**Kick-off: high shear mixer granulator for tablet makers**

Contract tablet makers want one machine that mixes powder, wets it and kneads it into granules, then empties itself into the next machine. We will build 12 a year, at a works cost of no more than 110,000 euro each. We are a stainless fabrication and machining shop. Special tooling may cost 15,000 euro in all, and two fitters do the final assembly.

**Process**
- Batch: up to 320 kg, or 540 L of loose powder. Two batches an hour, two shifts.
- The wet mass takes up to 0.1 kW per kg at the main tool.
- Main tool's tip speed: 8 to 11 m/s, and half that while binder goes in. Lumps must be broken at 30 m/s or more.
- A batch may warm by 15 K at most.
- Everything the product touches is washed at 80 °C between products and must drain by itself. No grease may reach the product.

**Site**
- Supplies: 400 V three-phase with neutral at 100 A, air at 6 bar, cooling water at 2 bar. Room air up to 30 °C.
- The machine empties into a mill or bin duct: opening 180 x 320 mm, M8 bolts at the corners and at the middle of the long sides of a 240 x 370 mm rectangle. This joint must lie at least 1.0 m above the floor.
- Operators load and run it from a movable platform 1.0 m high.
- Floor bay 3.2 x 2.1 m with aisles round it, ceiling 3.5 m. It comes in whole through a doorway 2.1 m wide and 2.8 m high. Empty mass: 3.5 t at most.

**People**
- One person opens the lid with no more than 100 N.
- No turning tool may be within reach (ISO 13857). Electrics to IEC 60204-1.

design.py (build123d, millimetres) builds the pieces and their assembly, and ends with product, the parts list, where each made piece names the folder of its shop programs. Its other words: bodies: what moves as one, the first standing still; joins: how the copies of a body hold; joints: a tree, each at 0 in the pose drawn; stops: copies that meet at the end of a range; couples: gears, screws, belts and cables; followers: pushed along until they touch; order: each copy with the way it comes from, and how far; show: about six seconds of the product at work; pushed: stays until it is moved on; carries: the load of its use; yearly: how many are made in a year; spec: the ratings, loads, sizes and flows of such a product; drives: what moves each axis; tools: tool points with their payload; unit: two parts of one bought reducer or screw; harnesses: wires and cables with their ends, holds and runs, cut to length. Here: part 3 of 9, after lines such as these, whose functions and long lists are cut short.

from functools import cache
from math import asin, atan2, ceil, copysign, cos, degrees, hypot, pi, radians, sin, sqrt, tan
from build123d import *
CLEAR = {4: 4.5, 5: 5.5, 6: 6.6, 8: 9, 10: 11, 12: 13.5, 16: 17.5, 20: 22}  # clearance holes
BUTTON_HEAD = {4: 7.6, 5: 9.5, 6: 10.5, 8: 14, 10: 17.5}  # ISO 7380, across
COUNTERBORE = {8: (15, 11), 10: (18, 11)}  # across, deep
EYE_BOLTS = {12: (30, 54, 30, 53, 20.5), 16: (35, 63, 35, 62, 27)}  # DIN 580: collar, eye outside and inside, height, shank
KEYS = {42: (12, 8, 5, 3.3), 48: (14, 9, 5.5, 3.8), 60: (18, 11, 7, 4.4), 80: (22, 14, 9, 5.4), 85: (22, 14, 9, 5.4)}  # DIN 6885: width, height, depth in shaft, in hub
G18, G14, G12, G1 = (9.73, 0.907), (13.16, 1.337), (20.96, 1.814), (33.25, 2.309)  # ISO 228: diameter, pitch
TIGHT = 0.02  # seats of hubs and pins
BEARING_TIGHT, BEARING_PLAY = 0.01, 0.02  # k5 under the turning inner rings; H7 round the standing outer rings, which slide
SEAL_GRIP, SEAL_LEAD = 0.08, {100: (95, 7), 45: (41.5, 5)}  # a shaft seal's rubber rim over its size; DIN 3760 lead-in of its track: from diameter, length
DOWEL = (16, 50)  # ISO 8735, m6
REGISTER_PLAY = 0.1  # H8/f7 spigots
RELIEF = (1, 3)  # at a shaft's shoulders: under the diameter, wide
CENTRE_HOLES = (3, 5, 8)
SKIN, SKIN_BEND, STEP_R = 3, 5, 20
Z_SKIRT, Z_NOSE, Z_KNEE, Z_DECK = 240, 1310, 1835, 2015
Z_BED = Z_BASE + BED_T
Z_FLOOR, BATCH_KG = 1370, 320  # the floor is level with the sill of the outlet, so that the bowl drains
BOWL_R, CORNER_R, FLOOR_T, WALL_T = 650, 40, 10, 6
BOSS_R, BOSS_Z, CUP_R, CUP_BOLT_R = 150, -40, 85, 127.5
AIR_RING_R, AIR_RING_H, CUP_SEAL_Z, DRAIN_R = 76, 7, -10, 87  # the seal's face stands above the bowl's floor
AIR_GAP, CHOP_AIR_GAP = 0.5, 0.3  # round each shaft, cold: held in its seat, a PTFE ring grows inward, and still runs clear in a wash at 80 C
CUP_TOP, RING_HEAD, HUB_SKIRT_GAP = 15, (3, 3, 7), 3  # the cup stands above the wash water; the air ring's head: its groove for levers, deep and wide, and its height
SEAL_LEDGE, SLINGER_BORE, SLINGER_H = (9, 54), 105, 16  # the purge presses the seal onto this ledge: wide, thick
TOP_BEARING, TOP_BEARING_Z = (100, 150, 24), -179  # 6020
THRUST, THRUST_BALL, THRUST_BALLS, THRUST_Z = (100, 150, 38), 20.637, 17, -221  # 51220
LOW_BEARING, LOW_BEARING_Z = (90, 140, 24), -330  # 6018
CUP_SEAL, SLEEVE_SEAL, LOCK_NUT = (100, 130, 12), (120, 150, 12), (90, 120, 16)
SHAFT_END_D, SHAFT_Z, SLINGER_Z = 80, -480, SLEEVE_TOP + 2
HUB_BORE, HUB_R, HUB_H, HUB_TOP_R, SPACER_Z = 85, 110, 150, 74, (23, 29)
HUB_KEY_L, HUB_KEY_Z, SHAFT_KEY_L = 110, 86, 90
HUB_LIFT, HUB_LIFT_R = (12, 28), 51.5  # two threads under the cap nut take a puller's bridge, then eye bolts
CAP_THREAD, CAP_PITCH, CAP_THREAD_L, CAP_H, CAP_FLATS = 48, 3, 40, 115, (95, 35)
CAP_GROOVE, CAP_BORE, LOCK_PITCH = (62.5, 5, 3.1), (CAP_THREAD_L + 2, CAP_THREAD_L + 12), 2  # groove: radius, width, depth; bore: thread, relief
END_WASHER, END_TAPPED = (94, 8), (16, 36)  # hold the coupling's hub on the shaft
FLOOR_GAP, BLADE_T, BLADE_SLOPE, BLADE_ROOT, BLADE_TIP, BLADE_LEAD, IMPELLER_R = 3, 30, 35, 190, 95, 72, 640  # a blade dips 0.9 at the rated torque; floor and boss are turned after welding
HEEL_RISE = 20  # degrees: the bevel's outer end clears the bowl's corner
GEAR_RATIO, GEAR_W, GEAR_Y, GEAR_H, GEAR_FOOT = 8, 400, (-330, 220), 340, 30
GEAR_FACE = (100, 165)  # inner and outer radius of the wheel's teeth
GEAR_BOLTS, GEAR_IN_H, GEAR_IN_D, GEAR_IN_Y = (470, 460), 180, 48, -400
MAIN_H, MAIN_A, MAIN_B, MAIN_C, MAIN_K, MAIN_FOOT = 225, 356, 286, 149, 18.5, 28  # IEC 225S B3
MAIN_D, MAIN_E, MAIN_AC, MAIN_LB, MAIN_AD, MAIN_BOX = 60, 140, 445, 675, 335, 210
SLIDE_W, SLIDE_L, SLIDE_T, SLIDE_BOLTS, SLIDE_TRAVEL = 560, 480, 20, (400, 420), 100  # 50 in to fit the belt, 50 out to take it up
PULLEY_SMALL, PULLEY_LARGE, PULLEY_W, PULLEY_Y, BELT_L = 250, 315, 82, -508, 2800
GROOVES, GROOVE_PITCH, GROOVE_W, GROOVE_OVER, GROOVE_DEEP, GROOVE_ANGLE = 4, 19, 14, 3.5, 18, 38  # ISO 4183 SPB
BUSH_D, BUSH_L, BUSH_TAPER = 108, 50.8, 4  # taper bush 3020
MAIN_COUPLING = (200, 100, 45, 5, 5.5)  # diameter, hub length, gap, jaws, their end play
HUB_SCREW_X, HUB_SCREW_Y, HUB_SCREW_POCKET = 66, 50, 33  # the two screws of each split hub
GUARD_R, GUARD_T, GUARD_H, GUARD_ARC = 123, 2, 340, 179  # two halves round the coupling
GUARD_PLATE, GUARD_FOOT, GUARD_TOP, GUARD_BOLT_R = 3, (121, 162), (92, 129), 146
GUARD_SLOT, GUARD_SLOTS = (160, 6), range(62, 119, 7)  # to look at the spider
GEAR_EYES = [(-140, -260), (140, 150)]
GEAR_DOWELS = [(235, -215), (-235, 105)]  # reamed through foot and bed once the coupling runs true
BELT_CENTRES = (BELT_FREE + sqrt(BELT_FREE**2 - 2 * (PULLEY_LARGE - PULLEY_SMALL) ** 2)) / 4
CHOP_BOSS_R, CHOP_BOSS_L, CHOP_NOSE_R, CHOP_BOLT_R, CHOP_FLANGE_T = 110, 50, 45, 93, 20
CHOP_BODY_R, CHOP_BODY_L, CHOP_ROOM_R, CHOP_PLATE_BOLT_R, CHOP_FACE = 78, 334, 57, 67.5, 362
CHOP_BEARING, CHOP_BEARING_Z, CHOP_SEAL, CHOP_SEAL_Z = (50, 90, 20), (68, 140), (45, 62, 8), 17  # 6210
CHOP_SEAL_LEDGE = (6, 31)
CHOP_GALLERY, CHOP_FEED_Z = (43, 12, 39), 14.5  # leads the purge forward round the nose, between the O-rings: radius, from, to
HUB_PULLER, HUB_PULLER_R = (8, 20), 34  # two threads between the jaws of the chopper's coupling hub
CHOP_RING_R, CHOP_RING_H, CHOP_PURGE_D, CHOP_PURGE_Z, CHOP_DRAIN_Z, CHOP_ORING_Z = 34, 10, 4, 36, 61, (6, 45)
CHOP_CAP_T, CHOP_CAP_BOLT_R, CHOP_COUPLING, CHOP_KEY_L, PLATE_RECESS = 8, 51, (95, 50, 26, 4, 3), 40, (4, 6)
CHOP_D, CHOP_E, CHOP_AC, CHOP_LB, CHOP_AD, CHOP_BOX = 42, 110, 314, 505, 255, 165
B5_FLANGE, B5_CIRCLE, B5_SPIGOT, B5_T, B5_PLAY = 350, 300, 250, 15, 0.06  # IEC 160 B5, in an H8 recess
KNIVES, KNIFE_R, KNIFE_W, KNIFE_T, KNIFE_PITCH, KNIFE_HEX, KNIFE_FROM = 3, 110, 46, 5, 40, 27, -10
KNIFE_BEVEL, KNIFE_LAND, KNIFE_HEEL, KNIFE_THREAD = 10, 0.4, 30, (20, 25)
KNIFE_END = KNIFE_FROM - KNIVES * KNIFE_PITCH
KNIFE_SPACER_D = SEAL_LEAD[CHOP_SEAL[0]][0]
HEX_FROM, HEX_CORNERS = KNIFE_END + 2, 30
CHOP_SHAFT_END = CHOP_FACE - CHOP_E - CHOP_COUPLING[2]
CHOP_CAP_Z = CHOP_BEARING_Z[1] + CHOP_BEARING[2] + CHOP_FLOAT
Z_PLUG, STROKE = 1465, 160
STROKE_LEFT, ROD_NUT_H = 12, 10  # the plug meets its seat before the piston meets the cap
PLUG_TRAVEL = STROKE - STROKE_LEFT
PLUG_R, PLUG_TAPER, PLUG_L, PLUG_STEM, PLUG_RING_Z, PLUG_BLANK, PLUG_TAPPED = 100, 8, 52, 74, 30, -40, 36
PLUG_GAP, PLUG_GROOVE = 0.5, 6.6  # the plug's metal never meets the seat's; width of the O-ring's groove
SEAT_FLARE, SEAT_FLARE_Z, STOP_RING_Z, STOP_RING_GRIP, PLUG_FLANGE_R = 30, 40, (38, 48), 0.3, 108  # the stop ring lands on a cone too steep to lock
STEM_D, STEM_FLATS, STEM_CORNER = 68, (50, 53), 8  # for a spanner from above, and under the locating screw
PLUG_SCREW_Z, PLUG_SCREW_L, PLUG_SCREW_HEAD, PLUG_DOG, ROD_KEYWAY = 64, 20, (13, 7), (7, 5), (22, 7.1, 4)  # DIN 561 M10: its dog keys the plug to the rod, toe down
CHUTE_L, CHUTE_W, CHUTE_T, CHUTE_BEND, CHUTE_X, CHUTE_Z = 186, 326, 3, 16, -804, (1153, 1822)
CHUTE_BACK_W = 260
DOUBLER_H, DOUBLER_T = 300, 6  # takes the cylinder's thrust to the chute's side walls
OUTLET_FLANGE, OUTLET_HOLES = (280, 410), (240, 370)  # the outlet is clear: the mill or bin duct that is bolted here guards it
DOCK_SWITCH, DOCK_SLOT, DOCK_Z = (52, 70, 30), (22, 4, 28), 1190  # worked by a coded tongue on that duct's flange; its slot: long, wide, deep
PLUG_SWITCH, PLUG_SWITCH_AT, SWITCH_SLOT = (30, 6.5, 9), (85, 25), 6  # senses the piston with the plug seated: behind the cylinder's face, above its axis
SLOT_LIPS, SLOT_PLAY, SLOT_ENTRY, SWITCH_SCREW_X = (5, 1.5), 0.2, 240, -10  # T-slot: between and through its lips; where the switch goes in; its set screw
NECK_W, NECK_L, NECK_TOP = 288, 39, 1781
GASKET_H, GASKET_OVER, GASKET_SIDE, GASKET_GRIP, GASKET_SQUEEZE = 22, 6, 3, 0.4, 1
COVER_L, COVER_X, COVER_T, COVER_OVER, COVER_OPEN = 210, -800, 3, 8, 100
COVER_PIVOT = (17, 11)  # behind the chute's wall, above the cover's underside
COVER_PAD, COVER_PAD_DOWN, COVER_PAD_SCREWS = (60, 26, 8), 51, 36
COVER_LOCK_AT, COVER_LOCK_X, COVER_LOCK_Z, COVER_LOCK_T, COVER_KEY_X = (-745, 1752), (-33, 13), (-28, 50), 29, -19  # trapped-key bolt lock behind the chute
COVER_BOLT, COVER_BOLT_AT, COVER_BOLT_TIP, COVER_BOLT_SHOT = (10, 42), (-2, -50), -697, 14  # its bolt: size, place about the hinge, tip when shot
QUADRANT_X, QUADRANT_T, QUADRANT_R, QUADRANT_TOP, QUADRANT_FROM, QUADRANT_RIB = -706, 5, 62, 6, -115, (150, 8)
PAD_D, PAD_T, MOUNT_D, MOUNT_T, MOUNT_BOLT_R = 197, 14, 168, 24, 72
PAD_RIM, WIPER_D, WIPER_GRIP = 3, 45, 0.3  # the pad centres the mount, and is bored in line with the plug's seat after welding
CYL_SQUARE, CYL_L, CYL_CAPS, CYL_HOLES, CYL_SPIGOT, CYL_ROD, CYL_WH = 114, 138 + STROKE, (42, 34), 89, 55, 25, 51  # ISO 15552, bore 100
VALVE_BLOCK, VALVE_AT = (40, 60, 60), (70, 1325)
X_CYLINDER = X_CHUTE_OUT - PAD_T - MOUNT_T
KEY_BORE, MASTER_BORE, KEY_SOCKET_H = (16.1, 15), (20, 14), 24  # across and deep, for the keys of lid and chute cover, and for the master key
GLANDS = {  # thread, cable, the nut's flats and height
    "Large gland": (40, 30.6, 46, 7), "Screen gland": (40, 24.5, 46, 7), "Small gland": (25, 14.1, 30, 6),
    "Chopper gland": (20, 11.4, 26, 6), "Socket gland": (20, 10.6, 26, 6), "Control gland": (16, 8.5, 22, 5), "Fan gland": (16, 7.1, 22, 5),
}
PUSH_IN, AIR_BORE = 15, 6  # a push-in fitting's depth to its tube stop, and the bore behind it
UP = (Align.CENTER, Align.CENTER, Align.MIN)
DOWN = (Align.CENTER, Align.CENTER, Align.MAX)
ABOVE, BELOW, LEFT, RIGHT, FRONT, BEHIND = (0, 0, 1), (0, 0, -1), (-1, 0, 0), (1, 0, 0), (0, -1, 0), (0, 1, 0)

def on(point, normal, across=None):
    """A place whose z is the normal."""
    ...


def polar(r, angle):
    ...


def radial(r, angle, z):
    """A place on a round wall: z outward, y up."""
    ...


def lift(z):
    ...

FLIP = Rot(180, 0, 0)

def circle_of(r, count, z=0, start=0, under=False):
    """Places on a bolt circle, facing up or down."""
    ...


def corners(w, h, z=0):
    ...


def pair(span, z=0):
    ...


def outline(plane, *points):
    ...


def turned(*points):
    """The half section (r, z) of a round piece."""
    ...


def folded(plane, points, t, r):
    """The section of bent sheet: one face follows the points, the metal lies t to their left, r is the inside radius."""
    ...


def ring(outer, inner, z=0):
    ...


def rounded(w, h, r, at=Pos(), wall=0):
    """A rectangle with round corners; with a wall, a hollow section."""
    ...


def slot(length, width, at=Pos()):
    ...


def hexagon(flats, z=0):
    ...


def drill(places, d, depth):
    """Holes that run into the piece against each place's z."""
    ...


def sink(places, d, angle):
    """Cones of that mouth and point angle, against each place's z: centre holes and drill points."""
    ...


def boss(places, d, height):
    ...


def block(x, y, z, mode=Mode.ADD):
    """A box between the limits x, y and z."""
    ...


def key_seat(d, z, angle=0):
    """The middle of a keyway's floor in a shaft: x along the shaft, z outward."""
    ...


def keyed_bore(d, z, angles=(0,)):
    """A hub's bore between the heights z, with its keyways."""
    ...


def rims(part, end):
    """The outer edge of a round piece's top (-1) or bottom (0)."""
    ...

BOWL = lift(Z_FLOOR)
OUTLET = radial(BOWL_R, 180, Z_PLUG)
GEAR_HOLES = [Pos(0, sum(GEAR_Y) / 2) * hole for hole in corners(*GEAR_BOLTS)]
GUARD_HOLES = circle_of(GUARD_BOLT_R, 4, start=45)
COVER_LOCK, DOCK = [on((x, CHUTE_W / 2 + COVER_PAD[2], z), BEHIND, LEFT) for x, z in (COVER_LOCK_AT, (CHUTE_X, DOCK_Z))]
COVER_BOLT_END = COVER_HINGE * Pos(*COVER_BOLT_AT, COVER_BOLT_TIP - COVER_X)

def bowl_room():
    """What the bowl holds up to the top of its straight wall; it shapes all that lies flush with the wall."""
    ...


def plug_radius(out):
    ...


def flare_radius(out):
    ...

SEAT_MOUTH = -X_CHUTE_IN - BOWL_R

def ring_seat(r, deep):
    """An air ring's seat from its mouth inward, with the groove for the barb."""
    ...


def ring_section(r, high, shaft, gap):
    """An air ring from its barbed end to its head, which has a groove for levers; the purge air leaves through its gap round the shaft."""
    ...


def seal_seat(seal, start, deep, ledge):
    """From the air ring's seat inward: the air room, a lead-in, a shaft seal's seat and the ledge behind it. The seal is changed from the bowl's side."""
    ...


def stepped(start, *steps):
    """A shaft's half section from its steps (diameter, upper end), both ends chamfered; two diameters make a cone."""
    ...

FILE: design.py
def relieved(d, z, above=False):
    """The steps of a seat that ends at the shoulder z; or, above, of its relief where it starts there."""
    under, wide = RELIEF
    return [(round(d) - under, z + wide)] if above else [(d, z - wide), (round(d) - under, z)]


SHAFT_COLLAR_Z = TOP_BEARING_Z + TOP_BEARING[2]
LOCK_THREAD_Z, CAP_THREAD_Z = (LOW_BEARING_Z - LOCK_NUT[2] - 2, LOW_BEARING_Z - LOCK_PITCH), (HUB_H + CAP_THREAD_L, HUB_H + CAP_PITCH)


def make_main_shaft():
    coupling = [*relieved(SHAFT_END_D + TIGHT, SHAFT_Z + MAIN_COUPLING[1]), (85, LOCK_THREAD_Z[0])]
    low_seat = [(LOCK_NUT[0], LOCK_THREAD_Z[1]), (LOCK_NUT[0] - 3, LOW_BEARING_Z + LOCK_PITCH), *relieved(LOW_BEARING[0] + BEARING_TIGHT, LOW_BEARING_Z + LOW_BEARING[2]), (98, THRUST_Z)]
    top_seat = [*relieved(TOP_BEARING[0] + BEARING_TIGHT, SHAFT_COLLAR_Z), (112, SHAFT_COLLAR_Z + 5)]
    track, (lead_d, lead_l) = CUP_SEAL[0], SEAL_LEAD[CUP_SEAL[0]]  # seal tracks and hub seat are hard-chromed
    seal_tracks = [(SLEEVE_SEAL[0], SLINGER_Z), *relieved(SLINGER_BORE, SLINGER_Z, above=True), (SLINGER_BORE + 2 * TIGHT, SLINGER_Z + SLINGER_H), ((SLINGER_BORE + 2 * TIGHT, track), SLINGER_Z + SLINGER_H + 5),
                   (track, SPACER_Z[0] - lead_l), ((track, lead_d), SPACER_Z[0])]
    hub_seat = [*relieved(HUB_BORE, SPACER_Z[0], above=True), (HUB_BORE - 0.04, HUB_H - 4), (CAP_THREAD - 4.5, CAP_THREAD_Z[1]), (CAP_THREAD, CAP_THREAD_Z[0])]
    with BuildPart() as shaft:
        revolve(stepped(SHAFT_Z, *coupling, *low_seat, *top_seat, *seal_tracks, *hub_seat), Axis.Z)
        chamfer([shaft.edges().filter_by(GeomType.CIRCLE).filter_by_position(Axis.Z, z - 0.1, z + 0.1).sort_by(SortBy.RADIUS)[-1] for z in (LOCK_THREAD_Z[0], SLINGER_Z)], 1.5)  # lead-ins for nut and sleeve seal
        drill([lift(SHAFT_Z) * FLIP], *END_TAPPED)
        sink([lift(CAP_THREAD_Z[0])], CENTRE_HOLES[2], 60)
        extrude(slot(SHAFT_KEY_L, KEYS[SHAFT_END_D][0], key_seat(SHAFT_END_D, SHAFT_Z + MAIN_COUPLING[1] / 2)), 12, mode=Mode.SUBTRACT)
        for angle in (0, 180):
            extrude(slot(HUB_KEY_L, KEYS[HUB_BORE][0], key_seat(HUB_BORE, HUB_KEY_Z, angle)), 12, mode=Mode.SUBTRACT)
    return shaft.part


def make_end_washer():
    with BuildPart() as washer:
        extrude(ring(END_WASHER[0], CLEAR[END_TAPPED[0]]), END_WASHER[1])
    return washer.part


def make_bearing_spacer():
    with BuildPart() as spacer:
        extrude(ring(114, TOP_BEARING[0] + 0.2), TOP_BEARING_Z - THRUST_Z - THRUST[2])
    return spacer.part


def make_slinger():
    r = SLINGER_BORE / 2
    with BuildPart() as slinger:
        revolve(turned((r + 1, 0), (DRAIN_R - 4, 0), (DRAIN_R - 4, 2), (r + 7, 7), (r + 7, SLINGER_H), (r, SLINGER_H), (r, 1)), Axis.Z)
    return slinger.part


def make_height_spacer():
    with BuildPart() as spacer:  # ground at assembly to set the floor gap
        extrude(ring(116, HUB_BORE + 0.1), SPACER_Z[1] - SPACER_Z[0])
    return spacer.part


def make_impeller_hub():
    skirt, roof = CUP_R + HUB_SKIRT_GAP, CUP_TOP + RING_HEAD[2] + HUB_SKIRT_GAP
    underside = [(HUB_BORE / 2 + 1.5, SPACER_Z[1]), (59, SPACER_Z[1]), (59, roof), (skirt, roof), (skirt, FLOOR_GAP)]
    with BuildPart() as hub:
        revolve(turned(*underside, (HUB_R, FLOOR_GAP), (HUB_R, HUB_H - 30), (HUB_TOP_R, HUB_H), (HUB_BORE / 2, HUB_H), (HUB_BORE / 2, SPACER_Z[1] + 1.5)), Axis.Z)
        keyed_bore(HUB_BORE, (0, HUB_H), (0, 180))
        drill(circle_of(HUB_LIFT_R, 2, HUB_H, 90), *HUB_LIFT)
    return hub.part


BLADE = Pos(0, BLADE_LEAD, FLOOR_GAP + 1) * Rot(-BLADE_SLOPE, 0, 0)
BLADE_HEEL = Pos(BOWL_R - CORNER_R - 2, 0, FLOOR_GAP) * Rot(0, -HEEL_RISE, 0)


def blade_blank():
    flat = BOWL_R - CORNER_R
    with BuildPart() as blade:  # the working face lies on z = 0, the leading edge along x
        with BuildSketch():
            with BuildLine():
                Polyline((IMPELLER_R, -BLADE_TIP), (40, -BLADE_ROOT), (40, 0), (flat - 4, 0), (flat, -28))
                RadiusArc((flat, -28), (IMPELLER_R, -BLADE_TIP), 90)  # follows the bowl's corner
            make_face()
        extrude(amount=BLADE_T, dir=(0, 0, -1))
    return blade.part


@cache
def make_impeller_blade():
    with BuildPart() as blade:
        add(blade_blank())
        with Locations(BLADE.inverse()):
            Cylinder(HUB_R + 0.05, 2 * HUB_H, mode=Mode.SUBTRACT)
            with Locations(lift(FLOOR_GAP), BLADE_HEEL):
                Box(4 * BOWL_R, BOWL_R, 50, align=DOWN, mode=Mode.SUBTRACT)  # the bevel that skims the floor
    return blade.part


def make_cap_nut():
    (r, w, deep), (threaded, bored), bore = CAP_GROOVE, CAP_BORE, CAP_THREAD / 2
    with BuildPart() as cap:
        revolve(turned((0, bored), (bore + 0.5, bored), (bore + 0.5, threaded), (bore, threaded), (bore, 0), (HUB_TOP_R, 0), (HUB_TOP_R, 15), (8, CAP_H), (0, CAP_H)), Axis.Z)
        fillet(rims(cap, -1), 10)
        extrude(ring(2 * r + w, 2 * r - w), deep, mode=Mode.SUBTRACT)
        for s in (-1, 1):  # spanner flats
            block((-HUB_TOP_R, HUB_TOP_R), (s * CAP_FLATS[0] / 2, s * HUB_TOP_R), (CAP_FLATS[1], CAP_H), Mode.SUBTRACT)
    return cap.part


# ======== Main drive


def make_motor_slide():
    with BuildPart() as slide:
        extrude(rounded(SLIDE_W, SLIDE_L, 12), SLIDE_T)
        drill(corners(MAIN_A, MAIN_B, SLIDE_T), 16, SLIDE_T)
        for at in corners(*SLIDE_BOLTS):
            extrude(slot(SLIDE_TRAVEL + CLEAR[16], CLEAR[16], at), SLIDE_T, mode=Mode.SUBTRACT)
    return slide.part


def half_ring(radii, t):
    with BuildPart() as plate:
        extrude(ring(2 * radii[1], 2 * radii[0]), t)
        split(bisect_by=Plane.XZ.offset(-1), keep=Keep.BOTTOM)
    return plate.part


@cache
def make_guard_shell():
    section = Plane.XZ.rotated((0, 0, 90 - GUARD_ARC / 2))
    with BuildPart() as shell:
        revolve(outline(section, (GUARD_R, 0), (GUARD_R + GUARD_T, 0), (GUARD_R + GUARD_T, GUARD_H), (GUARD_R, GUARD_H)), Axis.Z, GUARD_ARC)
        with BuildSketch(*[radial(GUARD_R + GUARD_T, bearing, GUARD_H / 2) for bearing in GUARD_SLOTS]):
            SlotOverall(*GUARD_SLOT, rotation=90)
        extrude(amount=-2 * GUARD_T, mode=Mode.SUBTRACT)
    return shell.part


@cache
def make_guard_foot():
    with BuildPart() as foot:
        add(half_ring(GUARD_FOOT, GUARD_PLATE))
        drill([lift(GUARD_PLATE) * hole for hole in GUARD_HOLES[:2]], CLEAR[8], GUARD_PLATE)
    return foot.part


@cache
def make_guard_top():
    return half_ring(GUARD_TOP, GUARD_PLATE)


def motor_eye(across, length):
    """The seat of a motor's eye bolt, behind its terminal box."""
    return on((0, across / 2 + 5, -0.56 * length), BEHIND, RIGHT)


def cable_entry(across, box, box_top):
    return on((box / 2 + 3, (box_top + across / 2) / 2 - 4, -0.14 * across - 0.62 * box), RIGHT, ABOVE)


def motor_frame(across, length, box, box_top, gland):
    """A cage motor's stator, end shield and terminal box: the shaft's shoulder at z = 0, the box toward +y."""
    nose, entry = -0.14 * across, cable_entry(across, box, box_top)
    middle = entry.position.Z
    boss([lift(nose) * FLIP], 0.88 * across, length - 0.54 * across)
    boss([lift(nose) * FLIP], 0.96 * across, 0.12 * across)
    boss([lift(nose)], 0.4 * across, -nose - 1)  # bearing seat
    block((-box / 2, box / 2), (0.4 * across - 1, box_top - 1), (middle - box / 2, middle + box / 2))
    block((-box / 2 - 2, box / 2 + 2), (box_top - 8, box_top), (middle - box / 2 - 2, middle + box / 2 + 2))
    with Locations(*[on((0, box_top, middle), (0, 1, 0)) * screw for screw in corners(box - 10, box - 10)]):
        Box(6, 6, 2, mode=Mode.SUBTRACT)
    boss([entry * FLIP], 0.16 * box_top, 3)
    block((40 - box / 2, box / 2 - 12), (across / 2 + 8, box_top - 12), (middle - box / 2 + 12, middle + box / 2 - 12), Mode.SUBTRACT)  # the room before the terminal board
    drill([entry], GLANDS[gland][0], 20)


def motor_bore_and_fins(across, length, shaft, eye, bare=0.14):
    nose, back = -0.14 * across, 0.4 * across - length
    Cylinder(shaft / 2 + 0.1, 3 * length, mode=Mode.SUBTRACT)
    with Locations(lift((nose + back) / 2)):
        Cylinder(0.22 * across + 0.5, (nose - back) / 2 + 6, mode=Mode.SUBTRACT)  # the rotor's room
    extrude(fins(across, back), -bare * across - back)
    boss([motor_eye(across, length) * FLIP], EYE_BOLTS[eye][0] + 5, 0.1 * across)
    drill([motor_eye(across, length)], eye, EYE_BOLTS[eye][4] + 5)


def fins(across, z):
    with BuildSketch(Plane.XY.offset(z)) as sketch:
        with PolarLocations(0.45 * across, 36):
            Rectangle(0.1 * across, 0.018 * across)
    return sketch.sketch


def motor_cowl(across, length):
    with BuildPart() as cowl:
        boss([lift(-length)], across, 0.4 * across)
        fillet(rims(cowl, 0), 0.05 * across)
        drill([lift(3 - length) * FLIP], 0.94 * across, across)
        with BuildSketch(Plane.XY.offset(-length)):  # air grille
            for k in (0.36, 0.3, 0.24, 0.18, 0.12):
                Circle(across * (k + 0.018))
                Circle(across * (k - 0.018), mode=Mode.SUBTRACT)
            with PolarLocations(0, 3):
                Rectangle(across, 0.04 * across, mode=Mode.SUBTRACT)
        extrude(amount=4, mode=Mode.SUBTRACT)
    return cowl.part


def motor_rotor(across, length, d, out, key, tap):
    width, high, sunk, _ = KEYS[d]
    with BuildPart() as rotor:  # the key lies toward +y
        boss([lift(out) * FLIP], d, out + length - 0.1 * across)
        chamfer(rims(rotor, -1), 0.05 * d)
        block((-width / 2, width / 2), (high - sunk, d / 2 + high - sunk), ((out - key) / 2, (out + key) / 2))
        drill([lift(out)], tap, 2 * tap)
        with Locations(lift(0.13 * across - length / 2)):
            Cylinder(0.22 * across, length / 2 - 0.27 * across)
        with Locations(lift(0.2 * across - length)):  # fan
            Cylinder(0.1 * across, 0.16 * across)
            with PolarLocations(0.22 * across, 7):
                Box(0.28 * across, 3, 0.16 * across)
    return rotor.part


def make_main_motor():
    along = (1.5 * MAIN_K - MAIN_C, -1.5 * MAIN_K - MAIN_C - MAIN_B)
    with BuildPart() as motor:
        motor_frame(MAIN_AC, MAIN_LB, MAIN_BOX, MAIN_AD, "Screen gland")
        boss([lift(-0.14 * MAIN_AC)], 0.92 * MAIN_AC, 0.09 * MAIN_AC)
        for s in (-1, 1):  # feet
            block((s * 0.26 * MAIN_AC, s * (MAIN_A / 2 + 1.4 * MAIN_K)), (-MAIN_H, MAIN_FOOT - MAIN_H), along)
            block((s * 0.26 * MAIN_AC, s * 0.34 * MAIN_AC), (-MAIN_H, -0.25 * MAIN_AC), along)
        drill([on((0, MAIN_FOOT - MAIN_H, -MAIN_C - MAIN_B / 2), (0, 1, 0), (1, 0, 0)) * hole for hole in corners(MAIN_A, MAIN_B)], MAIN_K, MAIN_FOOT)
        motor_bore_and_fins(MAIN_AC, MAIN_LB, MAIN_D, 16)
    return motor.part


def make_main_motor_cowl():
    return motor_cowl(MAIN_AC, MAIN_LB)


def make_main_motor_shaft():
    return motor_rotor(MAIN_AC, MAIN_LB, MAIN_D, MAIN_E, 125, 20)


def make_gearbox():
    middle, length = Pos(0, sum(GEAR_Y) / 2), GEAR_Y[1] - GEAR_Y[0]
    inlet = on((0, GEAR_Y[0], GEAR_IN_H), (0, -1, 0))
    with BuildPart() as case:
        extrude(rounded(GEAR_BOLTS[0] + 60, length, 20, middle), GEAR_FOOT)
        extrude(rounded(GEAR_W, length, 50, middle), GEAR_H)
        extrude(rounded(GEAR_W + 24, length + 24, 62, middle * lift(GEAR_H - 50)), 24)  # joint of the cover
        for y in (-140, -55, 30):  # cooling ribs
            extrude(outline(Plane.XZ.offset(-y), (-GEAR_W / 2 - 55, GEAR_FOOT), (GEAR_W / 2 + 55, GEAR_FOOT), (GEAR_W / 2 + 10, GEAR_H - 50), (-GEAR_W / 2 - 10, GEAR_H - 50)), 7, both=True)
        boss([lift(GEAR_H)], 240, 20)
        boss([inlet], 200, 16)
        boss([inlet], 140, GEAR_Y[0] - GEAR_IN_Y - 1)
        boss([Pos(120, -240, GEAR_H)], 30, 35)  # filler and breather
        boss([on((125, GEAR_Y[0], z), (0, -1, 0)) for z in (55, 200)], 32, 10)  # drain plug, oil glass
        drill([lift(GEAR_FOOT) * hole for hole in GEAR_HOLES], CLEAR[20], GEAR_FOOT)
        drill([Pos(*at, GEAR_FOOT) for at in GEAR_DOWELS], DOWEL[0], GEAR_FOOT)
        drill([lift(GEAR_H) * hole for hole in GUARD_HOLES], 8, 20)
        drill([Pos(*at, GEAR_H) for at in GEAR_EYES], 16, EYE_BOLTS[16][4] + 5)
        drill([lift(GEAR_H + 20)], SHAFT_END_D + 0.2, GEAR_H - 20)
        drill([on((0, GEAR_IN_Y, GEAR_IN_H), (0, -1, 0))], GEAR_IN_D + 0.2, -GEAR_IN_Y)
        drill([lift(GEAR_H - 70)], 2 * GEAR_FACE[1] + 20, GEAR_H - 170)  # the wheel's room
    return case.part


def make_gearbox_input():
    (r0, z0), (r1, z1) = [(r / GEAR_RATIO, GEAR_IN_Y + r) for r in GEAR_FACE]
    with BuildPart() as shaft:
        revolve(stepped(z1 + 6, (GEAR_IN_D, 110)), Axis.Z)
        revolve(turned((0, z0), (r0, z0), (r1, z1), (r1, z1 + 6), (0, z1 + 6)), Axis.Z)
        extrude(slot(100, KEYS[GEAR_IN_D][0], key_seat(GEAR_IN_D, 55)), KEYS[GEAR_IN_D][1])
    return shaft.part


def make_gearbox_output():
    top = Z_FLOOR + SHAFT_Z - MAIN_COUPLING[2] - Z_BED
    (r0, z0), (r1, z1) = [(r, GEAR_IN_H + r / GEAR_RATIO + 0.1) for r in GEAR_FACE]
    with BuildPart() as shaft:
        revolve(stepped(40.1, (SHAFT_END_D + TIGHT, top)), Axis.Z)
        revolve(turned((0, z0), (r0, z0), (r1, z1), (r1, z1 + 40), (0, z1 + 40)), Axis.Z)
        extrude(slot(SHAFT_KEY_L, KEYS[SHAFT_END_D][0], key_seat(SHAFT_END_D, top - MAIN_COUPLING[1] / 2)), KEYS[SHAFT_END_D][1])
    return shaft.part


def groove_half(depth):
    """Half the width of a pulley's groove at a depth under its datum circle."""
    return GROOVE_W / 2 - depth * tan(radians(GROOVE_ANGLE / 2))


GROOVE_Z = [PULLEY_W / 2 + GROOVE_PITCH * (k - (GROOVES - 1) / 2) for k in range(GROOVES)]

def pulley(datum):
    r, floor = datum / 2 + GROOVE_OVER, GROOVE_DEEP - GROOVE_OVER
    rim, hub = r - GROOVE_DEEP - 7, BUSH_D / 2 + 20
    grooves = [p for z in GROOVE_Z for p in ((r, z - groove_half(-GROOVE_OVER)), (r - GROOVE_DEEP, z - groove_half(floor)), (r - GROOVE_DEEP, z + groove_half(floor)), (r, z + groove_half(-GROOVE_OVER)))]
    with BuildPart() as wheel:
        revolve(turned((BUSH_D / 2, 0), (hub, 0), (hub, 18), (rim, 18), (rim, 0), (r, 0), *grooves, (r, PULLEY_W), (rim, PULLEY_W), (rim, 34), (hub, 34), (hub, BUSH_L), (BUSH_D / 2 - BUSH_L * tan(radians(BUSH_TAPER)), BUSH_L)), Axis.Z)
    return wheel.part


def make_motor_pulley():
    return pulley(PULLEY_SMALL)


def make_gearbox_pulley():
    return pulley(PULLEY_LARGE)


def taper_bush(bore):
    with BuildPart() as bush:
        Cone(BUSH_D / 2, BUSH_D / 2 - BUSH_L * tan(radians(BUSH_TAPER)), BUSH_L, align=UP)
        keyed_bore(bore, (0, BUSH_L))
        block((-BUSH_D, 0), (-0.75, 0.75), (0, BUSH_L), Mode.SUBTRACT)
        drill(circle_of(BUSH_D / 2 - 8, 2, 0, 90, under=True), 8, 8)  # sockets of its grub screws
    return bush.part


def make_motor_bush():
    return taper_bush(MAIN_D)


def make_gearbox_bush():
    return taper_bush(GEAR_IN_D)


def make_belt():
    lean = degrees(asin((PULLEY_LARGE - PULLEY_SMALL) / 2 / BELT_CENTRES))
    span, over, under = BELT_CENTRES * cos(radians(lean)), GROOVE_OVER + 0.5, 9.5
    ribs = [p for z in GROOVE_Z for p in ((over, z - groove_half(-over)), (-under, z - groove_half(under)), (-under, z + groove_half(under)), (over, z + groove_half(-over)))]
    band = [*ribs, (over + 2.5, ribs[-1][1]), (over + 2.5, ribs[0][1])]

    def section(x, datum, angle):
        return outline(Plane(Pos(x, 0) * Rot(0, 0, angle) * Pos(datum / 2, 0) * Rot(90, 0, 0)), *band)

    with BuildPart() as belt:  # four wedge belts under one band
        revolve(section(0, PULLEY_LARGE, 90 - lean), Axis.Z, 180 + 2 * lean)
        for s in (-1, 1):
            extrude(section(0, PULLEY_LARGE, s * (90 - lean)), span, dir=(*polar(1, -s * lean), 0))
        revolve(section(BELT_CENTRES, PULLEY_SMALL, lean - 90), Axis((BELT_CENTRES, 0, 0), (0, 0, 1)), 180 - 2 * lean)
    return belt.part


def jaws(size, count, start, inner, z, play=0):
    """The section of a jaw coupling's jaws, or of its spider's arms."""
    d, half = size[0], 45 / size[3] - play
    with BuildSketch(Plane.XY.offset(z)) as sketch:
        with PolarLocations(0, count, start):
            Polygon(polar(d / 8, -half), polar(d, -half), polar(d, half), polar(d / 8, half), align=None)
        Circle(d / 2, mode=Mode.INTERSECT)
        Circle(inner, mode=Mode.SUBTRACT)
    return sketch.sketch


def coupling_hub(size, bore, second=False):
    d, length, gap, teeth, play = size
    start = second * (length + gap)
    with BuildPart() as hub:  # the first hub's outer face lies at z = 0, the keyways toward +y
        boss([lift(start)], d, length)
        extrude(jaws(size, teeth, second * 180 / teeth, 0.35 * d, length + second * play, 0.3), gap - play)
        keyed_bore(bore, (start, start + length), (90,))
    return hub.part


def spider(size):
    d, length, gap, teeth, play = size
    with BuildPart() as star:
        extrude(jaws(size, 2 * teeth, 90 / teeth, d / 4, length + play), gap - 2 * play)
        extrude(ring(0.7 * d - 0.6, d / 2, length + play), gap - 2 * play)
    return star.part


def split_hub(second):
    """Its halves come off sideways, so that gearbox and spindle come out from under the bowl; drawn as one"""
    _, length, gap, *_ = MAIN_COUPLING
    heads = [on((s * HUB_SCREW_X, HUB_SCREW_Y, length / 2 + second * (length + gap)), BEHIND) for s in (-1, 1)]
    with BuildPart() as hub:
        add(coupling_hub(MAIN_COUPLING, SHAFT_END_D, second))
        drill([head * FLIP for head in heads], HUB_SCREW_POCKET, length)
        for head in heads:
            extrude(head * hexagon(17), -10, mode=Mode.SUBTRACT)
    return hub.part


def make_gearbox_coupling_hub():
    return split_hub(False)


def make_spindle_coupling_hub():
    return split_hub(True)


def make_main_coupling_spider():
    return spider(MAIN_COUPLING)


# ======== Chopper


def make_chopper_housing():
    r, ledge, seat, flange = CHOP_NOSE_R - REGISTER_PLAY / 2, CHOP_SEAL_Z + CHOP_SEAL[2], (CHOP_BEARING[1] + BEARING_PLAY) / 2, CHOP_BOSS_L + CHOP_FLANGE_T
    body = CHOP_BODY_R - REGISTER_PLAY / 2
    inner, outer = [(CHOP_NOSE_R - 2.4, z - 2, z + 2) for z in CHOP_ORING_Z]
    grooves = [p for root, near, far in (inner, CHOP_GALLERY, outer) for p in ((r, near), (root, near), (root, far), (r, far))]
    outside = [(r - 0.5, 0), (r, 0.5), *grooves, (r, CHOP_BOSS_L), (CHOP_BOSS_R, CHOP_BOSS_L), (CHOP_BOSS_R, flange), (body, flange), (body, CHOP_BODY_L - 1), (body - 1, CHOP_BODY_L)]
    bearings = [(CHOP_ROOM_R, CHOP_BODY_L), (CHOP_ROOM_R, CHOP_CAP_Z), (seat + 0.7, CHOP_CAP_Z), (seat, CHOP_CAP_Z - 1.5), (seat, CHOP_BEARING_Z[0]), (40, CHOP_BEARING_Z[0])]
    seals = [(40, ledge + CHOP_SEAL_LEDGE[1]), *(ring_seat(CHOP_RING_R, CHOP_RING_H) + seal_seat(CHOP_SEAL, CHOP_RING_H, ledge, CHOP_SEAL_LEDGE))[::-1]]
    with BuildPart() as housing:
        revolve(turned(*outside, *bearings, *seals), Axis.Z)
        drill(circle_of(CHOP_BOLT_R, 6, flange), CLEAR[12], CHOP_FLANGE_T)
        drill(circle_of(CHOP_PLATE_BOLT_R, 8, CHOP_BODY_L, 22.5), 10, 26)
        drill(circle_of(CHOP_CAP_BOLT_R, 4, CHOP_CAP_Z, 45), 6, 17)
        drill([radial(CHOP_NOSE_R, 90, CHOP_FEED_Z)], CHOP_PURGE_D, 20)  # purge air
        drill([radial(CHOP_BOSS_R, -90, CHOP_DRAIN_Z)], G18[0], 12)  # tell-tale drain
        drill([radial(CHOP_BOSS_R, -90, CHOP_DRAIN_Z)], 8, 75)
        drill([radial(CHOP_BODY_R, -90, CHOP_SHAFT_END - CHOP_COUPLING[1] + screw.position.Z) for screw in SET_SCREWS], 11, 25)  # for the key of the coupling's set screws
    return housing.part


def make_chopper_motor_plate():
    t, (back, face) = CHOP_FACE - CHOP_BODY_L, PLATE_RECESS
    screws = circle_of(CHOP_PLATE_BOLT_R, 8, t - face, 22.5)
    recess = (B5_SPIGOT + B5_PLAY) / 2
    with BuildPart() as plate:  # IEC 160 B5 bell
        revolve(turned((CHOP_ROOM_R - 2, 0), (CHOP_BODY_R, 0), (CHOP_BODY_R, -back), (B5_FLANGE / 2, -back), (B5_FLANGE / 2, t), (recess, t), (recess, t - face), (CHOP_ROOM_R - 2, t - face)), Axis.Z)
        drill(screws, CLEAR[10], t)
        drill(screws, *COUNTERBORE[10])
        drill(circle_of(B5_CIRCLE / 2, 4, t, 45), 16, t + back)
    return plate.part


def make_chopper_air_ring():
    with BuildPart() as throttle:
        revolve(turned(*[(r, CHOP_RING_H - z) for r, z in ring_section(CHOP_RING_R, CHOP_RING_H, CHOP_SEAL[0], CHOP_AIR_GAP)]), Axis.Z)
    return throttle.part


def make_chopper_bearing_cap():
    with BuildPart() as cap:
        extrude(ring(2 * CHOP_ROOM_R - 1, 80), CHOP_CAP_T)
        drill(circle_of(CHOP_CAP_BOLT_R, 4, CHOP_CAP_T, 45), CLEAR[6], CHOP_CAP_T)
    return cap.part


CHOP_KEY = key_seat(CHOP_D, CHOP_SHAFT_END - CHOP_COUPLING[1] / 2)


def make_chopper_shaft():
    seat, hub = CHOP_BEARING[0] + BEARING_TIGHT, CHOP_SHAFT_END - CHOP_COUPLING[1]
    track, (lead_d, lead_l) = CHOP_SEAL[0], SEAL_LEAD[CHOP_SEAL[0]]  # the seal's track is hard-chromed
    knives = [(KNIFE_THREAD[0], HEX_FROM - 6), (KNIFE_THREAD[0] - 3.6, HEX_FROM), (HEX_CORNERS, KNIFE_FROM), ((lead_d, track), KNIFE_FROM + lead_l), (track, CHOP_BEARING_Z[0] - 2)]
    bearings = [*relieved(seat, CHOP_BEARING_Z[0] + CHOP_BEARING[2]), (58, CHOP_BEARING_Z[1]), *relieved(seat, CHOP_BEARING_Z[1], above=True), (seat, hub)]
    with BuildPart() as shaft:
        revolve(stepped(KNIFE_END - KNIFE_THREAD[1], *knives, *bearings, *relieved(CHOP_D, hub, above=True), (CHOP_D + TIGHT, CHOP_SHAFT_END)), Axis.Z)
        extrude(ring(2 * KNIFE_HEX, KNIFE_HEX / 2, HEX_FROM) - hexagon(KNIFE_HEX - 0.1, HEX_FROM), KNIFE_FROM - HEX_FROM, mode=Mode.SUBTRACT)
        sink([lift(CHOP_SHAFT_END), lift(KNIFE_END - KNIFE_THREAD[1]) * FLIP], CENTRE_HOLES[1], 60)
        extrude(slot(CHOP_KEY_L, KEYS[CHOP_D][0], CHOP_KEY), 8, mode=Mode.SUBTRACT)
    return shaft.part


def knife_blank():
    w = KNIFE_W / 2
    with BuildPart() as blank:
        extrude(outline(Plane.XY, (2 - KNIFE_R, -w), (KNIFE_R - 18, -w), (KNIFE_R - 2, w), (18 - KNIFE_R, w)), KNIFE_T)
        extrude(hexagon(KNIFE_HEX + 0.1), KNIFE_T, mode=Mode.SUBTRACT)
    return blank.part


@cache
def make_chopper_knife():
    w = KNIFE_W / 2
    with BuildPart() as knife:
        add(knife_blank())
        for s in (-1, 1):  # the leading edges are bevelled
            extrude(outline(Plane.YZ.offset(s * KNIFE_HEEL), (-s * w, KNIFE_LAND), (-s * w, KNIFE_T), (s * (KNIFE_BEVEL - w), KNIFE_T)), KNIFE_R, dir=(s, 0, 0), mode=Mode.SUBTRACT)
    return knife.part


@cache
def make_knife_spacer():
    with BuildPart() as spacer:
        extrude(ring(KNIFE_SPACER_D, HEX_CORNERS + 0.1), KNIFE_PITCH - KNIFE_T)
    return spacer.part


def make_knife_collar():
    with BuildPart() as collar:
        extrude(ring(KNIFE_SPACER_D, 20.5), KNIFE_T)
        chamfer(rims(collar, 0), 1)
    return collar.part


def make_chopper_motor():
    with BuildPart() as motor:
        motor_frame(CHOP_AC, CHOP_LB, CHOP_BOX, CHOP_AD, "Chopper gland")
        extrude(ring(CHOP_AC, B5_SPIGOT - 10), -0.26 * CHOP_AC, mode=Mode.SUBTRACT)  # the waist behind the flange
        revolve(turned((0, -50), (B5_SPIGOT / 2 - 5, -50), (B5_SPIGOT / 2 - 5, -B5_T), (B5_FLANGE / 2, -B5_T), (B5_FLANGE / 2, 0), (B5_SPIGOT / 2, 0), (B5_SPIGOT / 2, 5), (0, 5)), Axis.Z)
        drill(circle_of(B5_CIRCLE / 2, 4, 0, 45), MAIN_K, B5_T)
        motor_bore_and_fins(CHOP_AC, CHOP_LB, CHOP_D, 12, 0.26)
    return motor.part


def make_chopper_motor_cowl():
    return motor_cowl(CHOP_AC, CHOP_LB)


def make_chopper_motor_shaft():
    return motor_rotor(CHOP_AC, CHOP_LB, CHOP_D, CHOP_E, 100, 16)


SET_SCREWS = [radial(CHOP_D / 2 + KEYS[CHOP_D][1] - KEYS[CHOP_D][2], 90, CHOP_COUPLING[1] / 2 + k * sum(CHOP_COUPLING[1:3])) for k in (0, 1)]  # their tips, on the keys


def set_screw_hub(second):
    with BuildPart() as hub:
        add(coupling_hub(CHOP_COUPLING, CHOP_D, second))
        drill([SET_SCREWS[second] * FLIP], 8, CHOP_COUPLING[0] / 2)
    return hub.part


PULLER_HOLES = circle_of(HUB_PULLER_R, 2, CHOP_COUPLING[1], 45)


def make_chopper_coupling_hub():
    with BuildPart() as hub:  # a bridge puller draws it through the housing's mouth; cap and shaft then come out
        add(set_screw_hub(False))
        drill(PULLER_HOLES, *HUB_PULLER)
    return hub.part


def make_motor_coupling_hub():
    return set_screw_hub(True)


def make_chopper_coupling_spider():
    return spider(CHOP_COUPLING)


# ======== Discharge


def make_chute():
    x, y, back = CHUTE_L / 2, CHUTE_W / 2, CHUTE_BACK_W / 2
    with BuildPart() as chute:
        extrude(folded(Plane.XY, [(x, back), (x, y), (-x, y), (-x, -y), (x, -y), (x, -back)], CHUTE_T, CHUTE_BEND), CHUTE_Z[1] - CHUTE_Z[0], dir=(0, 0, 1))
        drill([radial(x, 180, Z_PLUG - CHUTE_Z[0])], CYL_ROD + 5, CHUTE_T)
    return chute.part


def make_chute_back():
    with BuildPart() as back:
        block((-CHUTE_BACK_W / 2, CHUTE_BACK_W / 2), (CHUTE_Z[0] - Z_PLUG, CHUTE_Z[1] - Z_PLUG), (0, CHUTE_T))
        drill([lift(CHUTE_T)], 2 * ceil(flare_radius(SEAT_MOUTH + CHUTE_T)), CHUTE_T)
    return back.part


def make_chute_flange():
    with BuildPart() as flange:
        extrude(rounded(*OUTLET_FLANGE, 4), CHUTE_T)
        extrude(rounded(CHUTE_L - 2 * CHUTE_T, CHUTE_W - 2 * CHUTE_T, CHUTE_BEND), CHUTE_T, mode=Mode.SUBTRACT)
        drill(corners(*OUTLET_HOLES, CHUTE_T) + pair(OUTLET_HOLES[0], CHUTE_T), CLEAR[8], CHUTE_T)
        extrude(slot(DOCK_SLOT[0] + 10, DOCK_SLOT[1] + 4, Pos(0, DOCK.position.Y + DOCK_SWITCH[2] / 2)), CHUTE_T, mode=Mode.SUBTRACT)  # passes the duct's tongue
    return flange.part


def make_chute_doubler():
    with BuildPart() as doubler:  # seal-welded all round, and round the rod's hole
        extrude(rounded(CHUTE_W - 2 * (CHUTE_T + CHUTE_BEND), DOUBLER_H, 20), DOUBLER_T)
        drill([lift(DOUBLER_T)], CYL_ROD + 5, DOUBLER_T)
    return doubler.part


@cache
def make_chute_neck():
    w, h = NECK_W / 2, (NECK_TOP - Z_NOSE) / 2
    with BuildPart() as neck:  # two such halves close the frame
        extrude(folded(Plane.XY, [(-w, CHUTE_T - h), (-w, h), (w, h)], -CHUTE_T, SKIN_BEND), NECK_L, dir=(0, 0, 1))
    return neck.part


def make_chute_gasket():
    side, r = GASKET_SIDE, CHUTE_BEND + CHUTE_T
    with BuildPart() as gasket:  # a channel that grips the rim, which lies at z = 0
        extrude(rounded(CHUTE_L + 2 * side, CHUTE_W + 2 * side, r + side, lift(GASKET_OVER + GASKET_SQUEEZE), CHUTE_T + 2 * side), -GASKET_H - GASKET_SQUEEZE)
        fillet(gasket.edges().group_by(Axis.Z)[-1], 2)
        extrude(rounded(CHUTE_L - 2 * GASKET_GRIP, CHUTE_W - 2 * GASKET_GRIP, r - GASKET_GRIP, wall=CHUTE_T - 2 * GASKET_GRIP), -GASKET_H, mode=Mode.SUBTRACT)
    return gasket.part


def make_chute_cover():
    with BuildPart() as cover:
        extrude(rounded(COVER_L, CHUTE_W + 2 * COVER_OVER, 8), COVER_T)
    return cover.part


def make_cover_quadrant():
    (length, deep), under, edge = QUADRANT_RIB, -COVER_PIVOT[1], COVER_OVER - COVER_PIVOT[0] + 1
    heel, toe = (sqrt(QUADRANT_R**2 - QUADRANT_TOP**2), QUADRANT_TOP), polar(QUADRANT_R, QUADRANT_FROM)
    with BuildPart() as quadrant:  # about the cover's hinge; it bars the lock's bolt unless the cover is shut
        with BuildSketch():
            with BuildLine():
                Polyline(toe, (-length, under - deep), (-length, under), (edge, under), (edge, QUADRANT_TOP), heel)
                RadiusArc(heel, toe, QUADRANT_R)
            make_face()
        extrude(amount=QUADRANT_T, dir=(0, 0, 1))
        drill([Pos(*COVER_BOLT_AT, QUADRANT_T)], COVER_BOLT[0] + 2, QUADRANT_T)
    return quadrant.part


def pad_screw_seats(height, turn=0):
    """The two counterbored holes of a unit that stands on one of the chute's pads."""
    places = [Rot(0, 0, turn) * hole for hole in pair(COVER_PAD_SCREWS, height)]
    drill(places, CLEAR[5], height)
    drill(places, BUTTON_HEAD[5] + 1.5, height - 4)


def make_cover_lock():
    with BuildPart() as lock:  # its key comes out only with the bolt shot
        block(COVER_LOCK_X, COVER_LOCK_Z, (0, COVER_LOCK_T))
        fillet(lock.edges().filter_by(Axis.Z), 2)
        drill([COVER_LOCK.inverse() * COVER_BOLT_END], COVER_BOLT[0] + 0.1, COVER_BOLT[1] + COVER_BOLT_SHOT)
        drill([Pos(COVER_KEY_X, 0, COVER_LOCK_T)], *KEY_BORE)
        pad_screw_seats(COVER_LOCK_T, 90)
    return lock.part


def make_cover_bolt():
    with BuildPart() as bolt:
        revolve(stepped(-COVER_BOLT[1], (COVER_BOLT[0], 0)), Axis.Z)
    return bolt.part


def make_dock_switch():
    w, h, t = DOCK_SWITCH
    with BuildPart() as switch:  # both contacts are forced open unless the duct's tongue stands in its slot
        extrude(rounded(w, h, 3), t)
        with Locations(on((0, -h / 2, t / 2), FRONT, RIGHT)):
            Box(*DOCK_SLOT, align=DOWN, mode=Mode.SUBTRACT)
        pad_screw_seats(t)
    return switch.part


SWITCH_SCREW = Pos(SWITCH_SCREW_X, 0, 0)


def make_plug_switch():
    length, width, height = PLUG_SWITCH
    with BuildPart() as switch:  # its set screw lifts its foot against the lips of the slot
        with Locations(lift(SLOT_PLAY)):
            Box(length, width - SLOT_PLAY, SWITCH_SLOT - SLOT_LIPS[1] - SLOT_PLAY, align=UP)
            Box(length, SLOT_LIPS[0] - SLOT_PLAY, height - SLOT_PLAY, align=UP)
        drill([SWITCH_SCREW * lift(height)], 3, height)
    return switch.part


@cache
def make_cover_hinge_pad():
    with BuildPart() as pad:
        extrude(rounded(*COVER_PAD[:2], 4), COVER_PAD[2])
        drill(pair(COVER_PAD_SCREWS, COVER_PAD[2]), 5, COVER_PAD[2])
    return pad.part


def make_cover_hinge_leaf():
    out = COVER_PIVOT[0] - COVER_PAD[2]
    with BuildPart() as leaf:  # the pin lies along z, the chute's wall toward -x, y is up
        extrude(outline(Plane.XY, (-out, -62), (4 - out, -62), (4 - out, -42), (4, -32), (4, 0), (-4, 0), (-4, -30), (-out, -36)), 30, both=True)
        drill([on((4 - out, -COVER_PAD_DOWN, 0), RIGHT, ABOVE) * hole for hole in pair(COVER_PAD_SCREWS)], CLEAR[5], 4)
        Cylinder(8, 60)
        Box(24, 24, 30.4, mode=Mode.SUBTRACT)
        Cylinder(3, 60)
        with Locations(Rot(0, 0, -COVER_OPEN)):  # the bar that the open cover leans on
            block((-16, -10), (0, 6), (-30, 30))
            for s in (-1, 1):
                block((-16, 0), (0, 6), (s * 15.2, s * 30))
    return leaf.part


def make_cover_hinge_strap():
    with BuildPart() as strap:
        Cylinder(8, 30)
        block((-55, 0), (COVER_T - COVER_PIVOT[1], 0), (-15, 15))
        Cylinder(3.05, 30, mode=Mode.SUBTRACT)
    return strap.part


def cylinder_pad_blank():
    with BuildPart() as pad:
        extrude(ring(PAD_D, WIPER_D), PAD_T + PAD_RIM)
        chamfer(rims(pad, -1), 2)
    return pad.part


def make_cylinder_pad():
    with BuildPart() as pad:
        add(cylinder_pad_blank())
        drill([lift(PAD_T + PAD_RIM)], MOUNT_D + REGISTER_PLAY, PAD_RIM)
        drill(circle_of(MOUNT_BOLT_R, 4, PAD_T), 8, PAD_T)
    return pad.part


def make_rod_wiper():
    rod, nose, flange, face = CYL_ROD / 2, (CYL_ROD + 5) / 2 + WIPER_GRIP, WIPER_D / 2 + WIPER_GRIP, -CHUTE_T - DOUBLER_T
    lip = [(rod + 0.5, PAD_T), (rod + 0.5, face + 8), (rod - WIPER_GRIP, face + 2), (rod - WIPER_GRIP, face - 1), (rod + 1, face - 1)]
    with BuildPart() as wiper:  # fills the hole in the chute's wall, and scrapes the rod at the product's side
        revolve(turned(*lip, (nose, face), (nose, 0), (flange, 0), (flange, PAD_T)), Axis.Z)
    return wiper.part


def make_cylinder_mount():
    with BuildPart() as mount:  # ISO 15552 mounting, bore 100
        extrude(ring(MOUNT_D, CYL_ROD + 5), MOUNT_T)
        chamfer(rims(mount, -1), 2)
        drill([lift(MOUNT_T)], CYL_SPIGOT + 0.1, 20)
        drill(corners(CYL_HOLES, CYL_HOLES, MOUNT_T), CLEAR[10], MOUNT_T)
        drill([hole * FLIP for hole in corners(CYL_HOLES, CYL_HOLES)], *COUNTERBORE[10])
        drill(circle_of(MOUNT_BOLT_R, 4, MOUNT_T), CLEAR[8], MOUNT_T)
        drill(circle_of(MOUNT_BOLT_R, 4, MOUNT_T), *COUNTERBORE[8])
    return mount.part


CYL_PORTS = [radial(CYL_SQUARE / 2, -90, z) for z in (CYL_CAPS[0] / 2, CYL_L - CYL_CAPS[1] / 2)]


def cylinder_cap(z, length, port):
    with BuildPart() as cap:
        extrude(rounded(CYL_SQUARE, CYL_SQUARE, 12, lift(z)), length)
        drill([port], G12[0], 14)
    return cap.part


def make_cylinder_front_cap():
    with BuildPart() as cap:
        add(cylinder_cap(0, CYL_CAPS[0], CYL_PORTS[0]))
        boss([FLIP], CYL_SPIGOT, 18)
        drill([lift(CYL_CAPS[0])], CYL_ROD + 0.1, CYL_CAPS[0] + 18)
        drill([hole * FLIP for hole in corners(CYL_HOLES, CYL_HOLES)], 10, 19)
    return cap.part


def make_cylinder_barrel():
    side, y, (length, foot, _) = 1 - CYL_SQUARE / 2, PLUG_SWITCH_AT[1], PLUG_SWITCH
    t_slot = [(0, SLOT_LIPS[0], (0, CYL_L)), (SLOT_LIPS[1], foot, (0, CYL_L)), (0, foot, (SLOT_ENTRY - length / 2 - 1, SLOT_ENTRY + length / 2 + 1))]
    with BuildPart() as barrel:
        extrude(rounded(CYL_SQUARE - 2, CYL_SQUARE - 2, 14, lift(CYL_CAPS[0])), CYL_L - sum(CYL_CAPS))
        drill([lift(CYL_L)], 100, CYL_L)
        for start, width, along in t_slot:
            block((side + start, side + SWITCH_SLOT), (y - width / 2, y + width / 2), along, Mode.SUBTRACT)
        drill(corners(CYL_HOLES, CYL_HOLES, CYL_L - CYL_CAPS[1]), 10, 24)
    return barrel.part


def make_cylinder_rear_cap():
    with BuildPart() as cap:
        add(cylinder_cap(CYL_L - CYL_CAPS[1], CYL_CAPS[1], CYL_PORTS[1]))
        boss([lift(CYL_L)], CYL_SPIGOT, 4)
        drill(corners(CYL_HOLES, CYL_HOLES, CYL_L), CLEAR[10], CYL_CAPS[1])
        drill(corners(CYL_HOLES, CYL_HOLES, CYL_L), 17, 12)
    return cap.part


def make_cylinder_rod():
    shoulder, piston = -CYL_WH - PLUG_TRAVEL, CYL_L - CYL_CAPS[1] - PLUG_TRAVEL
    with BuildPart() as rod:
        revolve(stepped(shoulder - 40, (20, shoulder), (CYL_ROD, CYL_CAPS[0] + STROKE_LEFT), (99.9, piston)), Axis.Z)
        extrude(slot(*ROD_KEYWAY[:2], radial(10 - ROD_KEYWAY[2], 90, X_CYLINDER + BOWL_R + PLUG_SCREW_Z) * Rot(0, 0, 90)), ROD_KEYWAY[2], mode=Mode.SUBTRACT)
    return rod.part


@cache
def make_speed_control_elbow():
    with BuildPart() as elbow:
        boss([FLIP], G12[0], 10)
        extrude(hexagon(22), 10)
        boss([Pos()], 16, 34)
        boss([on((0, -9, 26), (0, 1, 0))], 18, 32)
        drill([ELBOW_PORT], 10, PUSH_IN)
        drill([ELBOW_PORT], AIR_BORE, 26)
        drill([lift(26)], AIR_BORE, 36)
    return elbow.part


def plug_blank():
    def side(out):
        return plug_radius(out) - PLUG_GAP, out

    (near, far), front_wall, back_wall = STOP_RING_Z, PLUG_RING_Z - PLUG_GROOVE / 2, PLUG_RING_Z + PLUG_GROOVE / 2
    groove = [side(front_wall), (PLUG_R, front_wall), (PLUG_R, back_wall), side(back_wall)]
    stop_seat = [side(near), (PLUG_R, near), (PLUG_R, far), (PLUG_FLANGE_R, far), (PLUG_FLANGE_R, PLUG_L)]
    with BuildPart() as blank:
        revolve(turned((0, PLUG_BLANK), side(PLUG_BLANK), *groove, *stop_seat, (STEM_D / 2, PLUG_L), (STEM_D / 2, PLUG_STEM), (0, PLUG_STEM)), Axis.Z)
    return blank.part


PLUG_SCREW = radial(STEM_FLATS[1] / 2, 90, PLUG_SCREW_Z)


def make_plug():
    with BuildPart() as plug:
        add(plug_blank())
        with Locations(OUTLET.inverse() * BOWL):
            add(bowl_room(), mode=Mode.SUBTRACT)  # flush with wall and corner
        drill([lift(PLUG_STEM)], 20, PLUG_TAPPED)  # M20x1.5 for the piston rod
        extrude(ring(2 * STEM_D, STEM_D / 2, PLUG_L) - rounded(*STEM_FLATS, STEM_CORNER, lift(PLUG_L)), PLUG_STEM - PLUG_L, mode=Mode.SUBTRACT)
        drill([PLUG_SCREW], 10, STEM_FLATS[1] / 2)
    return plug.part


def make_plug_stop_ring():
    (near, far), bore = STOP_RING_Z, PLUG_R - STOP_RING_GRIP
    with BuildPart() as stop:  # stretched into its groove; it takes the cylinder's thrust at 1.5 N/mm2
        revolve(turned((bore, near), (flare_radius(near), near), (flare_radius(far), far), (bore, far)), Axis.Z)
    return stop.part


def make_plug_screw():
    with BuildPart() as screw:
        extrude(hexagon(PLUG_SCREW_HEAD[0]), PLUG_SCREW_HEAD[1])
        boss([FLIP], 10, PLUG_SCREW_L - PLUG_DOG[1])
        boss([FLIP], PLUG_DOG[0], PLUG_SCREW_L)
    return screw.part


VALVE_HOLES = [Pos(0, y) for y in (-22, 22)]
ELBOW_PORT = on((0, 23, 26), BEHIND)
SIGNAL_PORTS = [on((0, -56, 14), FRONT), on((-16, 0, 14), LEFT)]  # the outlet faces the rear


def make_valve_block():
    with BuildPart() as stand:
        Box(*VALVE_BLOCK, align=UP)
        drill([lift(VALVE_BLOCK[2]) * hole for hole in VALVE_HOLES], 4, 11)
    return stand.part
